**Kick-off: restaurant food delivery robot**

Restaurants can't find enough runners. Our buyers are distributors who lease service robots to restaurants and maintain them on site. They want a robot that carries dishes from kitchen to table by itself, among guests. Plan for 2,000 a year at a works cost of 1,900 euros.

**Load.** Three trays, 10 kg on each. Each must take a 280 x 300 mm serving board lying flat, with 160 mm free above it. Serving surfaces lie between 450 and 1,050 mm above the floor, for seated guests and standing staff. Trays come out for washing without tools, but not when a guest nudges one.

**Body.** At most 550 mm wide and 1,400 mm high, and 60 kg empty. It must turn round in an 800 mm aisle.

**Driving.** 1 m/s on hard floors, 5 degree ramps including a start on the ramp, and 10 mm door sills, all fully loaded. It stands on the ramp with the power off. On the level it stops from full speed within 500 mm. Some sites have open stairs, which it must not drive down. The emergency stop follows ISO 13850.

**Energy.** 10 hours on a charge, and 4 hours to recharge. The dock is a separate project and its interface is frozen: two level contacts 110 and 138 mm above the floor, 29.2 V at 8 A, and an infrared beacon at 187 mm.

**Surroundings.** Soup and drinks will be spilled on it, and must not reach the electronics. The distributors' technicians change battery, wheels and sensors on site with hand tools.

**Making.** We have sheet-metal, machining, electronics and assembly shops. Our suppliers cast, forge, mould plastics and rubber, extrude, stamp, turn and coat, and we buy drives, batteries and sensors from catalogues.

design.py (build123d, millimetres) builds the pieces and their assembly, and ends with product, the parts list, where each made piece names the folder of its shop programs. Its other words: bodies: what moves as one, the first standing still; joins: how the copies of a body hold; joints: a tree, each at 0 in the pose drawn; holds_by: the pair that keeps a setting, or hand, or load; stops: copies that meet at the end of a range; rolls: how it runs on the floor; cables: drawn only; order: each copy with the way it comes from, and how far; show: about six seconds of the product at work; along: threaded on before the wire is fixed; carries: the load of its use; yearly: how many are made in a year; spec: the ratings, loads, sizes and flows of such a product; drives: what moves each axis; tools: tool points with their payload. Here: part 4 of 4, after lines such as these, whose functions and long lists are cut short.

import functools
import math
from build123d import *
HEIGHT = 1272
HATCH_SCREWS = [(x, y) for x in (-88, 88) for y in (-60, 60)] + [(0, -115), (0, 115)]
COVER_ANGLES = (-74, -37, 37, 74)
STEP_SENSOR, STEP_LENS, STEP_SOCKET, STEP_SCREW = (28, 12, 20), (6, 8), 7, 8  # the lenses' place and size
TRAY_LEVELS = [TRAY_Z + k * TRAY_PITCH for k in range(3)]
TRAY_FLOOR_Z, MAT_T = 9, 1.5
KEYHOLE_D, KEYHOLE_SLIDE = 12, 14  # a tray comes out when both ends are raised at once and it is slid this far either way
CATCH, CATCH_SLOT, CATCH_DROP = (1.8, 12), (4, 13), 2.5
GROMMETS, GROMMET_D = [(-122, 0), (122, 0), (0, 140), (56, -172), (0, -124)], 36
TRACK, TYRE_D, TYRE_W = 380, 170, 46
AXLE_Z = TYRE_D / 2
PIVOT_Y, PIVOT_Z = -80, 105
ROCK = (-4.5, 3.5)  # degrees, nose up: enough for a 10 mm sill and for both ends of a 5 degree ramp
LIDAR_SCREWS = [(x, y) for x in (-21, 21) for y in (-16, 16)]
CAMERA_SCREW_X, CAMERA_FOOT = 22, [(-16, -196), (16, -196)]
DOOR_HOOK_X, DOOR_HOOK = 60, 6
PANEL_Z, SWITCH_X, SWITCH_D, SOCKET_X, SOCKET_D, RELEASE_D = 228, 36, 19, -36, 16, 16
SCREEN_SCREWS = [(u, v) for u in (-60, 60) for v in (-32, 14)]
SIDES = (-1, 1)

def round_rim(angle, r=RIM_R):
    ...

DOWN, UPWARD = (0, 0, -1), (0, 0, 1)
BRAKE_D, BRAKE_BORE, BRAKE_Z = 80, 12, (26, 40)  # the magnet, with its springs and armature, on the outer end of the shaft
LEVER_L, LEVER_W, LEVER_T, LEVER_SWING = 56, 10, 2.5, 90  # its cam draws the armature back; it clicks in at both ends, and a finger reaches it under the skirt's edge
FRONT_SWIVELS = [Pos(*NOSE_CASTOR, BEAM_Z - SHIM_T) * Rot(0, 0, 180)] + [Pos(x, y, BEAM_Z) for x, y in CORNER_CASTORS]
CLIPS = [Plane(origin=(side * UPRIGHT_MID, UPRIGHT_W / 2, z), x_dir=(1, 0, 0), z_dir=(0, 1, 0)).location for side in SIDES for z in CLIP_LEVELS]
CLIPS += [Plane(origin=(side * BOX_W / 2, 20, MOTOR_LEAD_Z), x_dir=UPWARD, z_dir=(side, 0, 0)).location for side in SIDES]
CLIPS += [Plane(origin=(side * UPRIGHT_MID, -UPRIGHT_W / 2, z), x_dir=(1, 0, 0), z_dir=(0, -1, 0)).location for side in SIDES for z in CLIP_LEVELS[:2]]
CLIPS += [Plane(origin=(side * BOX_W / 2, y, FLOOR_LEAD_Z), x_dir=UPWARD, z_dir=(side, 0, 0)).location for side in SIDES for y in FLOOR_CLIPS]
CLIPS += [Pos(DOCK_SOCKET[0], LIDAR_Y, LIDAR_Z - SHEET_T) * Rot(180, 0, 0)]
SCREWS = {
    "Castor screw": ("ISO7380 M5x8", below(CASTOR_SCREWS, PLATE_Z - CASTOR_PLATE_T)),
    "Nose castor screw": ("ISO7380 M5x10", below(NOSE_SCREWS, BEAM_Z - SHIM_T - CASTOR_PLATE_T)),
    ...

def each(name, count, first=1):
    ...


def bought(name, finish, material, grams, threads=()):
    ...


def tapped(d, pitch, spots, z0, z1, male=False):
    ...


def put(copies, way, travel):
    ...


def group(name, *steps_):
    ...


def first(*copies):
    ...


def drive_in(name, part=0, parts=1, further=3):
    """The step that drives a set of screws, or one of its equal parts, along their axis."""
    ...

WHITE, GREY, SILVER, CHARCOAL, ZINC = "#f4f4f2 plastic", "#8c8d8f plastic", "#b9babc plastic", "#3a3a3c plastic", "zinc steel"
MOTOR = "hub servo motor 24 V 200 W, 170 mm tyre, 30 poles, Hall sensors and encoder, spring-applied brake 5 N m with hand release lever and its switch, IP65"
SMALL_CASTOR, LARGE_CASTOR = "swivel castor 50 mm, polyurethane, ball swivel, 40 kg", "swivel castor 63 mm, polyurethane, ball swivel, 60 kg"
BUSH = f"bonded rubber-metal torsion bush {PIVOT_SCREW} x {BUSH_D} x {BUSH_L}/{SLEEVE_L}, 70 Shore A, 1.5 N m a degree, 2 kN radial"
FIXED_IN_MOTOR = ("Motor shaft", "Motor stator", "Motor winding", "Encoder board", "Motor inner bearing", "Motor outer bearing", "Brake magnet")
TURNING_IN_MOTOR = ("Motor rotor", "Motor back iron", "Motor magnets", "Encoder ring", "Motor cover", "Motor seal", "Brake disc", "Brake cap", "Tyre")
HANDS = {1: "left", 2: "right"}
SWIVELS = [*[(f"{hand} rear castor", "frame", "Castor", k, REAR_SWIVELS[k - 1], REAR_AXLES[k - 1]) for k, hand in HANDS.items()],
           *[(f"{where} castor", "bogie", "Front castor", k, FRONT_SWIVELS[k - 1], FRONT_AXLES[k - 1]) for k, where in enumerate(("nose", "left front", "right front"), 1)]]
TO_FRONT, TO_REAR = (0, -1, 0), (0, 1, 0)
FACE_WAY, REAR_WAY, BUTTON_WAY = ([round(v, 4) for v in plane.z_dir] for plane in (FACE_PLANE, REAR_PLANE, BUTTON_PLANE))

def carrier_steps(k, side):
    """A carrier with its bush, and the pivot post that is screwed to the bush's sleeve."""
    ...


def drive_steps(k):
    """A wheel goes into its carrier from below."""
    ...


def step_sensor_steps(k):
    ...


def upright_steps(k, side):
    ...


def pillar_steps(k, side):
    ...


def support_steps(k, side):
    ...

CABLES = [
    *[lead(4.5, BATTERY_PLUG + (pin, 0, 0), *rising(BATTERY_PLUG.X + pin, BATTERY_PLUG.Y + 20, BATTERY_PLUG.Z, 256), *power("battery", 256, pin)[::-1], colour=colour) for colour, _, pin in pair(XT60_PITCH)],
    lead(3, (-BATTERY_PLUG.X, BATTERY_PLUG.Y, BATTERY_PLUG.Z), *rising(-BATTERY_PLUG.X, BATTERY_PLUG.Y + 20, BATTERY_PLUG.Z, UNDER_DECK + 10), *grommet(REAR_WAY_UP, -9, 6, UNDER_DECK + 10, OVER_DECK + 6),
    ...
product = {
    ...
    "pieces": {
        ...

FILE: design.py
        "Motor magnets": bought(MOTOR, "nickel", "steel", 270),
        "Encoder ring": bought(MOTOR, "black plastic", "ferrite", 8),
        "Motor cover": bought(MOTOR, "black paint", "aluminium", 180),
        "Motor seal": bought(MOTOR, "black rubber", "rubber NBR", 5),
        "Brake magnet": bought(MOTOR, "blackened steel", "steel", 400),
        "Brake lever": bought(MOTOR, "red paint", "steel", 25),
        "Brake disc": bought(MOTOR, "steel", "steel", 60),
        "Brake cap": bought(MOTOR, "black paint", "aluminium", 25),
        "Tyre": bought(MOTOR, "black rubber", "rubber", 420),
        "Castor plate": bought(SMALL_CASTOR, ZINC, "steel", 80),
        "Castor fork": bought(SMALL_CASTOR, "blackened steel", "steel", 70),
        "Castor wheel": bought(SMALL_CASTOR, "black plastic", "polyurethane", 40),
        "Front castor plate": bought(LARGE_CASTOR, ZINC, "steel", 80),
        "Front castor fork": bought(LARGE_CASTOR, "blackened steel", "steel", 85),
        "Front castor wheel": bought(LARGE_CASTOR, "black plastic", "polyurethane", 60),
        "Pivot bush": bought(BUSH, "blackened steel", "steel", 32),
        "Pivot sleeve": bought(BUSH, ZINC, "steel", 32),
        "Spacer": bought("steel spacer 5.3 x 12 x 17", ZINC, "steel", 12),
        "Peg screw": bought("tapping screw 3.5 x 9.5 with captive washer 11", "stainless steel", "steel", 2, tapped(3.5, -1.3, [(0, 0)], 0, -8.5, male=True)),
        "Hatch insert": {"bought": "INSERT M3x5.7"},
        "Ear nut": {"bought": "CLINCH M4"},
        "Lug nut": {"bought": "CLINCH M4"},
        "Box nut": {"bought": "CLINCH M4"},
        "Bridge nut": {"bought": "CLINCH M4"},
        "Driver stud": {"bought": "STUD M4x10"},
        "Driver nut": {"bought": "ISO10511 M4"},
        "Box standoff": {"bought": "STANDOFF M3x10"},
        "Deck standoff": {"bought": "STANDOFF M3x10"},
        "Bridge standoff": {"bought": "STANDOFF M3x8"},
        "Stand standoff": {"bought": "STANDOFF M3x6"},
        "Contact stud": {"bought": "STUD M4x18"},
        "Contact nut": {"bought": "ISO4032 M4"},
        "Terminal nut": {"bought": "ISO4032 M4"},
        "Ring terminal": bought("crimp ring terminal M4, 1.5 mm2", "tin", "copper", 1),
        "Cable clip": bought("self-adhesive cable clip 19 x 19", "black plastic", "PA6", 1),
        "Well seal": bought("self-adhesive EPDM foam strip 8 x 4, cut to length", "#7c7d7f foam", "foam", 3),
        "Grommet": bought("rubber grommet 36 x 30, for 5 mm plate", "black rubber", "rubber", 4),
        "Bridge grommet": bought("rubber grommet 26 x 20, for 2 mm sheet", "black rubber", "rubber", 2),
        "Stand grommet": bought("rubber grommet 26 x 20, for 2 mm sheet", "black rubber", "rubber", 2),
        "Battery": bought("LiFePO4 battery pack 25.6 V 30 Ah 30 A, with protection board, thermistor, charge gauge on CAN and strap handle", "blue plastic", "battery", 7200),
        "Servo driver": bought("dual hub servo driver 24 V, 2 x 15 A rated, 30 A peak, CAN, quick-stop input, brake terminal wired to both motor plugs, lever switch inputs", "black paint", "aluminium", 450),
        "Navigation computer": bought("fanless navigation computer 12 V 18 W, 2 x Ethernet, USB, RS-485", "black paint", "aluminium", 650),
        "Lidar": bought("2D lidar 25 m, 12 V 3 W, Ethernet", "black plastic", "plastic", 230, tapped(3, 0.5, LIDAR_SCREWS, 0, 7)),
        "Depth camera": bought("infrared depth camera, USB 5 V 2 W", "black plastic", "plastic", 60, tapped(3, 0.5, [(side * CAMERA_SCREW_X, 0) for side in SIDES], 0, 7)),
        "Ranger": bought("self-adhesive 60 GHz radar ranging module 12 V 0.3 W, 0.05 to 3 m, CAN in and out", "black plastic", "plastic", 8),
        "Floor sensor": bought("infrared step sensor 3.3 V 10 mA, 30 to 200 mm", "black plastic", "plastic", 6),
        "Step sensor": bought("time-of-flight distance sensor 12 V 0.4 W, 0.1 to 4 m, 3 degree beam, 200 Hz, CAN in and out", "black plastic", "plastic", 12, tapped(3, 0.5, [(side * STEP_SCREW, 0) for side in SIDES], 0, 7)),
        "Lamp plug": bought("latching in-line plug, 4 poles 3 A, in a self-adhesive holder", "black plastic", "PA6", 3),
        "Touchscreen": bought("7-inch capacitive touchscreen 5 V 3 W", "#08080a plastic", "glass", 260, tapped(3, 0.5, SCREEN_SCREWS, 0, 7)),
        "Interface board": bought("Android interface computer 12 V 8 W, with amplifier and radio", "green plastic", "FR4", 130),
        "Speaker": bought("loudspeaker 40 mm, 4 ohm 3 W, with socket", "black plastic", "steel", 30),
        "Aerial": bought("self-adhesive Wi-Fi aerial 44 x 10", "black plastic", "plastic", 2),
        "Top button": bought("self-adhesive touch button 62 mm, 5 V", "white plastic", "plastic", 15),
        "Stop button": bought("emergency stop button 22 mm, twist release, 2 NC, 24 V 3 A", "red plastic", "plastic", 45, tapped(22, 1, [(0, 0)], 0, -12, male=True)),
        "Stop button nut": bought("panel nut M22x1", "black plastic", "plastic", 3, tapped(22, 1, [(0, 0)], 0, 5)),
        "Power switch": bought("latching push switch 19 mm, 36 V 5 A", "stainless steel", "steel", 25, tapped(SWITCH_D, 1, [(0, 0)], 0, -12, male=True)),
        "Switch nut": bought("panel nut M19x1", "nickel", "brass", 3, tapped(SWITCH_D, 1, [(0, 0)], 0, 3)),
        "Charge socket": bought("GX16 panel socket, 3 poles, 10 A", "nickel", "zinc", 14, tapped(SOCKET_D, 1, [(0, 0)], 0, -12, male=True)),
        "Socket nut": bought("panel nut M16x1", "nickel", "brass", 3, tapped(SOCKET_D, 1, [(0, 0)], 0, 3)),
        "Release button": bought("latching push switch 16 mm, 2 poles, 36 V 2 A, with ring lamp", "stainless steel", "steel", 15, tapped(RELEASE_D, 1, [(0, 0)], 0, -12, male=True)),
        "Release nut": bought("panel nut M16x1", "nickel", "brass", 3, tapped(RELEASE_D, 1, [(0, 0)], 0, 3)),
        **{name: {"bought": spec} for name, (spec, _) in SCREWS.items()},
    },
    "bodies": {
        "frame": ["Base plate-1"],
        "bogie": ["Castor beam-1", "Castor shim-1", *[f"{name}-{k}" for k in HANDS for name in ("Wheel carrier", "Pivot bush", "Shaft saddle", *FIXED_IN_MOTOR)], *each("Front castor plate", len(FRONT_SWIVELS)),
                  *[copy for name in ("Saddle screw", "Beam screw", "Nose castor screw", "Corner castor screw") for copy in each(name, len(SCREWS[name][1]))]],
        **{f"{hand} wheel": [f"{name}-{k}" for name in TURNING_IN_MOTOR] for k, hand in HANDS.items()},
        **{f"{hand} brake lever": [f"Brake lever-{k}"] for k, hand in HANDS.items()},
        **{f"{name} {part}": [f"{kind} {part}-{k}"] for name, _, kind, k, _, _ in SWIVELS for part in ("fork", "wheel")},
    },
    "joins": [
        *[[f"Pivot bush-{k}", f"Wheel carrier-{k}", "press"] for k in HANDS],
        *[[f"{pad}-{k}", "Base plate-1", "glue"] for k in HANDS for pad in ("Droop pad", "Bump pad")],
        ["Lidar gutter-1", "Lidar-1", "press"],
        *[[f"{nut}-{k}", sheet, "press"] for k in HANDS for nut, sheet in (("Ear nut", "Battery box-1"), ("Lug nut", f"Door lug-{k}"))],
        *[[stud, f"Charge contact-{1 + k // 2}", "press"] for k, stud in enumerate(each("Contact stud", 4))],
        *[[copy, sheet, "press"] for name, count, sheet in (("Box nut", 4, "Battery box-1"), ("Bridge nut", 8, "Head bridge-1"), ("Driver stud", 4, "Battery box-1"), ("Box standoff", 4, "Battery box-1"), ("Deck standoff", 4, "Deck-1"),
                                                          ("Bridge standoff", 4, "Head bridge-1"), ("Stand standoff", 2, "Lidar stand-1")) for copy in each(name, count)],
        *[[grommet, "Deck-1", "snap"] for grommet in each("Grommet", len(GROMMETS))], ["Bridge grommet-1", "Head bridge-1", "snap"], ["Stand grommet-1", "Lidar stand-1", "snap"],
        *[[cover, "Sensor band-1", "glue"] for cover in (*each("Sensor cover", 4), "Camera window-1")],
        *[[f"Ranger-{k}", f"Sensor cover-{k}", "glue"] for k in range(1, 5)],
        *[[lens, f"Pillar liner-{1 + k // 3}", "glue"] for k, lens in enumerate(each("Lamp lens", 6))],  # a bead all round the flange keeps spills out
        *[[f"{name}-{k}", seat, "glue"] for k in HANDS for name, seat in (("Speaker", f"Pillar liner-{k}"), ("Lamp plug", f"Pillar liner-{k}"), ("Aerial", "Rear cover-1"), ("Well seal", "Waist-1"))],
        ["Docking window-1", "Skirt-1", "glue"], ["Docking window-2", "Rear door-1", "glue"], ["Top button-1", "Head top-1", "glue"],
        ["Battery pad-1", "Base plate-1", "glue"], ["Stop pad-1", "Battery stop-1", "glue"], ["Stop pad-2", "Battery bar-1", "glue"],
        *[[insert, "Well-1", "press"] for insert in each("Hatch insert", len(HATCH_SCREWS))], ["Well mat-1", "Hatch-1", "rests"],
        *[[clip, seat, "glue"] for clip, seat in zip(each("Cable clip", len(CLIPS)), ["Upright-1"] * 3 + ["Upright-2"] * 3 + ["Battery box-1"] * 2 + ["Upright-1"] * 2 + ["Upright-2"] * 2 + ["Battery box-1"] * 4 + ["Lidar stand-1"])],
        *[[f"Tray-{k}", f"Tray support-{k + n}", "rests"] for k in (1, 2, 3) for n in (0, 3)],
        *[[f"Tray mat-{k}", f"Tray-{k}", "rests"] for k in (1, 2, 3)],
    ],
    "joints": [
        {"name": "suspension", "type": "hinge", "on": "frame", "moves": "bogie", "at": [0, PIVOT_Y, PIVOT_Z], "axis": [-1, 0, 0], "range": list(ROCK), "holds_by": "load"},  # the floor sets it
        *[{"name": f"{hand} wheel", "type": "hinge", "on": "bogie", "moves": f"{hand} wheel", "at": [side * TRACK / 2, 0, AXLE_Z], "axis": [1, 0, 0]} for hand, side in zip(HANDS.values(), SIDES)],
        *[{"name": f"{hand} brake lever", "type": "hinge", "on": "bogie", "moves": f"{hand} brake lever", "at": [side * (TRACK / 2 + BRAKE_Z[1]), 0, AXLE_Z], "axis": [side, 0, 0], "range": [0, LEVER_SWING],
           "holds_by": [f"Brake lever-{k}", f"Brake magnet-{k}"]} for (k, hand), side in zip(HANDS.items(), SIDES)],
        *[{"name": f"{name} swivel", "type": "hinge", "on": body, "moves": f"{name} fork", "at": list(swivel.position - (0, 0, 8)), "axis": [0, 0, 1]} for name, body, _, _, swivel, _ in SWIVELS],
        *[{"name": f"{name} roll", "type": "hinge", "on": f"{name} fork", "moves": f"{name} wheel", "at": [round(v, 3) for v in axle.position], "axis": [1, 0, 0]} for name, _, _, _, _, axle in SWIVELS],
    ],
    "stops": [*[{"joint": "suspension", "at": at, "between": pair_} for k in HANDS for at, pair_ in zip(ROCK, (["Castor beam-1", f"Bump pad-{k}"], [f"Wheel carrier-{k}", f"Droop pad-{k}"]))],
              *[{"joint": f"{hand} brake lever", "at": at, "between": [f"Brake lever-{k}", f"Brake magnet-{k}"]} for k, hand in HANDS.items() for at in (0, LEVER_SWING)]],
    # Direct drive: 112 rpm is 1 m/s, and 5.5 N m a wheel starts the loaded robot on 5 degrees. Without power the brakes hold it there, which takes 3.1 N m of their 5.
    "drives": [{"joint": f"{hand} wheel", "by": [f"Motor stator-{k}", f"Motor rotor-{k}"], "rated": 6, "peak": 15, "speed": 675, "brake": True} for k, hand in HANDS.items()],
    "rolls": {"along": [0, -1, 0], "wheels": [[f"{hand} wheel", f"Tyre-{k}"] for k, hand in HANDS.items()] + [[f"{name} roll", f"{kind} wheel-{k}"] for name, _, kind, k, _, _ in SWIVELS[:3]]},
    "tools": [{"on": f"Tray-{k}", "at": [0, 0, z + TRAY_FLOOR_Z], "payload_kg": 10} for k, z in enumerate(TRAY_LEVELS, 1)],
    "carries": [{"on": [tray], "newtons": 100} for tray in each("Tray", 3)],
    # Rails and what hangs on them:
    #   25.6 V, 30 A: battery -> power board (30 A fuse; its minus is tied to the frame at one screw). Dock contacts and charge socket (29.2 V, 8 A) feed it through a diode each, and stay dead when free.
    #   25.6 V, 20 A peak: motor relay -> servo driver -> each hub motor (phases, Hall sensors, encoder, brake and lever switch in one lead through the hollow shaft). A diode returns braking current past the open relay.
    #     The control board reads this rail: it must be dead (no welded contact), then rise through the 22 ohm precharge, before the relay may close.
    #   25.6 V, 0.6 A: brake relay, whose coil lies beside the motor relay's -> both brakes. The release button latches, and feeds them straight from the battery, to push the robot while it is off or stopped;
    #     its second pole holds both relays off meanwhile. Without any supply each brake opens by its hand lever, whose switch keeps the driver from running.
    #   12 V, 5 A: converter on the power board, behind a 5 A fuse and the power switch -> navigation computer (which feeds lidar and camera), interface board, control board (1.1 A fuse) with its four rangers and two step sensors.
    #   3.3 V, 0.2 A: step-down converter on the control board -> its controller, inertial sensor (which also feels a collision), CAN to driver, battery, rangers and step sensors, RS-485 to the computer.
    #     Docking boards and floor sensors each take it through a resistor, so that a short in one of them leaves the controller running.
    #   Lamps: 12 V, 40 mA each, switched tray by tray on the control board. Screen, top button, speakers and aerials hang on the interface board.
    #   Stop button: one contact tells the control board and the driver's quick-stop input; the other feeds precharge and both relays, which drop 0.8 s later. The control board must enable them anew.
    #   Charging: the nose's eyes find the dock, and the door's eyes guide the contacts onto it. The control board reads the contacts' voltage and the pack's gauge, and has the pack stop charging before it leaves.
    #     On the dock it has computer and interface board shut down, then opens a switch in the 12 V feed of each on the power board, and closes both before the robot leaves.
    #     The charger's plug bridges the socket's third pole to minus, which holds both relays off.
    #   Sockets of one board that differ in voltage or pinning differ in series or number of poles.
    "cables": CABLES,
    "order": [
        first("Base plate-1"),
        *[put([f"Castor {part}-{k}" for part in ("plate", "fork", "wheel")], DOWN, 30) for k in HANDS], drive_in("Castor screw"),
        put(each("Droop pad", 2) + each("Bump pad", 2), UPWARD, 10),
        group("stop", first("Battery stop-1"), put("Stop pad-1", TO_REAR, 10)), put("@stop", UPWARD, 20), drive_in("Battery stop screw"), put("Battery pad-1", UPWARD, 20),
        group("bogie", first("Castor beam-1"), *carrier_steps(1, -1), *carrier_steps(2, 1), drive_in("Beam screw")),

        put("@bogie", UPWARD, 60), put(each("Post", 2), UPWARD, 40), drive_in("Post screw"),
        put("Castor shim-1", DOWN, 30), *[put([f"Front castor {part}-{k}" for part in ("plate", "fork", "wheel")], DOWN, 30) for k in (1, 2, 3)], drive_in("Nose castor screw"), drive_in("Corner castor screw"),
        *drive_steps(1), *drive_steps(2),
        put(each("Floor sensor", 2), UPWARD, 20), drive_in("Floor sensor screw"),
        *[step for k in HANDS for step in (group(f"lug {k}", first(f"Door lug-{k}"), put(f"Lug nut-{k}", TO_FRONT, 10)), put(f"@lug {k}", UPWARD, 20))], drive_in("Lug screw"),
        *[group(f"contact {k}", first(f"Charge contact-{k}"), put(each("Contact stud", 2, 2 * k - 1), TO_REAR, 22)) for k in (1, 2)],
        group("contacts", first("Contact block-1"), put("@contact 1", TO_REAR, 22), put("@contact 2", TO_REAR, 22), put(each("Contact nut", 4), TO_FRONT, 12)),
        group("door", first("Rear door-1"), put("@contacts", TO_REAR, 25), drive_in("Block screw"), put(each("Ring terminal", 2), TO_FRONT, 12), put(each("Terminal nut", 2), TO_FRONT, 12),
              put("Docking window-2", TO_FRONT, 20), put("Docking board-2", TO_FRONT, 20), drive_in("Rear board screw"),
              put(["Power switch-1", "Charge socket-1", "Release button-1"], TO_REAR, 55), put(["Switch nut-1", "Socket nut-1", "Release nut-1"], TO_FRONT, 40)),
        group("bar", first("Battery bar-1"), put("Stop pad-2", TO_FRONT, 10)),
        group("lidar", first("Lidar stand-1"), put(each("Stand standoff", 2), TO_REAR, 12), put("Stand grommet-1", TO_FRONT, 10), put("Lidar-1", UPWARD, 50), drive_in("Lidar screw"), put("Cable clip-17", DOWN, 10),
              put("Docking board-1", TO_FRONT, 15), drive_in("Docking board screw")),
        put("@lidar", UPWARD, 60), drive_in("Stand screw"), put("Lidar gutter-1", UPWARD, 65),
        group("battery box", first("Battery box-1"), put(each("Box nut", 4), UPWARD, 10), put(each("Ear nut", 2), TO_FRONT, 10), put(each("Driver stud", 4) + each("Box standoff", 4), DOWN, 14),
              *[put([f"Cable clip-{6 + k}", *each("Cable clip", 2, 11 + 2 * k)], (side, 0, 0), 10) for k, side in zip(HANDS, SIDES)],
              put("Servo driver-1", UPWARD, 20), put(each("Driver nut", 4), UPWARD, 35), put("Power board-1", UPWARD, 20), drive_in("Power board screw")),
        put("@battery box", UPWARD, 240), drive_in("Box screw"),
        group("camera", first("Camera bracket-1"), put("Depth camera-1", TO_FRONT, 15), drive_in("Camera screw")),
        group("band", first("Sensor band-1"), *[put(cover, (*round_rim(angle, 1), 0), 40) for cover, angle in zip((*each("Sensor cover", 4), "Camera window-1"), (*COVER_ANGLES, 0))],
              *[put(ranger, (*round_rim(angle, -1), 0), 10) for ranger, angle in zip(each("Ranger", 4), COVER_ANGLES)]),
        group("waist", first("Waist-1"), put("Well seal-1", TO_REAR, 20), put("Well seal-2", TO_FRONT, 20)),
        group("deck", first("Deck-1"), put(each("Deck standoff", 4), DOWN, 14), put(each("Grommet", len(GROMMETS)), UPWARD, 12),
              put("Navigation computer-1", UPWARD, 20), drive_in("Computer screw"), put("Control board-1", UPWARD, 20), drive_in("Control board screw"),
              *upright_steps(1, -1), *upright_steps(2, 1), drive_in("Upright screw"), drive_in("Foot screw"),
              put("@waist", DOWN, 220), put("@camera", DOWN, 20), drive_in("Camera bracket screw"), *step_sensor_steps(1), *step_sensor_steps(2), drive_in("Step bracket screw"),
              put("Rear skirt-1", DOWN, 70), drive_in("Rim screw"), put("@band", DOWN, 70), drive_in("Band screw", further=50)),
        put("@deck", UPWARD, 290), drive_in("Deck screw"),
        # The leads are plugged through the open front and the doorway; then both are closed
        group("skirt", first("Skirt-1"), put("Docking window-1", TO_REAR, 15)), put("@skirt", TO_FRONT, 340), drive_in("Skirt screw", further=130),
        put("Battery-1", TO_REAR, 380), put("@bar", TO_REAR, 120), drive_in("Battery bar screw"),
        {"put": ["@door"], "path": [[0, 0, -DOOR_HOOK - 2], [0, 70, 0]]}, drive_in("Door screw"),
        group("well", first("Well-1"), put(each("Hatch insert", len(HATCH_SCREWS)), UPWARD, 15)), put("@well", UPWARD, 920), drive_in("Well screw"),
        put("Hatch gasket-1", UPWARD, 15), put("Hatch-1", UPWARD, 20), drive_in("Hatch screw"), put("Well mat-1", UPWARD, 10),
        group("rear cover", first("Rear cover-1"), put("Stop button-1", REAR_WAY, 50), put(["Stop button nut-1", *each("Aerial", 2)], [-v for v in REAR_WAY], 50)),
        group("head", first("Head bridge-1"), put(each("Bridge nut", 4), UPWARD, 10), put(each("Bridge nut", 4, 5), UPWARD, 25), put(each("Bridge standoff", 4), DOWN, 12), put("Bridge grommet-1", UPWARD, 10),
              put("Touchscreen-1", FACE_WAY, 15), drive_in("Screen screw"), put("Face panel-1", FACE_WAY, 25), drive_in("Face screw"),
              put("@rear cover", REAR_WAY, 50), drive_in("Rear cover screw"), put("Interface board-1", UPWARD, 40), drive_in("Interface board screw"),
              put("Crossbar-1", DOWN, 90), drive_in("Bridge screw", further=20)),
        put("Head underside-1", UPWARD, 180), put("@head", UPWARD, 110), drive_in("Crossbar screw", further=20), drive_in("Chin screw", further=60),
        group("head top", first("Head top-1"), put("Top button-1", BUTTON_WAY, 20)), put("@head top", UPWARD, 60), drive_in("Top screw", further=150),
        *pillar_steps(1, -1), *pillar_steps(2, 1), *support_steps(1, -1), *support_steps(2, 1),
        *[group(f"tray {k}", first(f"Tray-{k}"), put(each("Peg screw", 4, 4 * k - 3), DOWN, 12)) for k in (1, 2, 3)],
        *[{"put": [f"@tray {k}"], "path": [[0, 0, CATCH_DROP + 0.2], [0, -KEYHOLE_SLIDE, 0], [0, 0, 10], [0, -480, 0]]} for k in (1, 2, 3)],
        {"put": each("Tray mat", 3), "path": [[0, 0, 8], [0, -480, 0]]},
    ],
    "show": [
        {"move": {"nose castor swivel": 180}, "seconds": 0.5},
        {"move": {"roll": 700}, "seconds": 2},
        {"light": True, "seconds": 1.2},
        {"move": {f"{name} swivel": 0 if name == "nose castor" else 180 for name, *_ in SWIVELS}, "seconds": 0.6},
        {"move": {"roll": 0}, "seconds": 2},
    ],
    "spec": {"size": [500, 500, HEIGHT], "grams": 54200, "volts": 25.6, "watts": 64, "run_hours": 12},  # 64 W is the mean over a shift
}
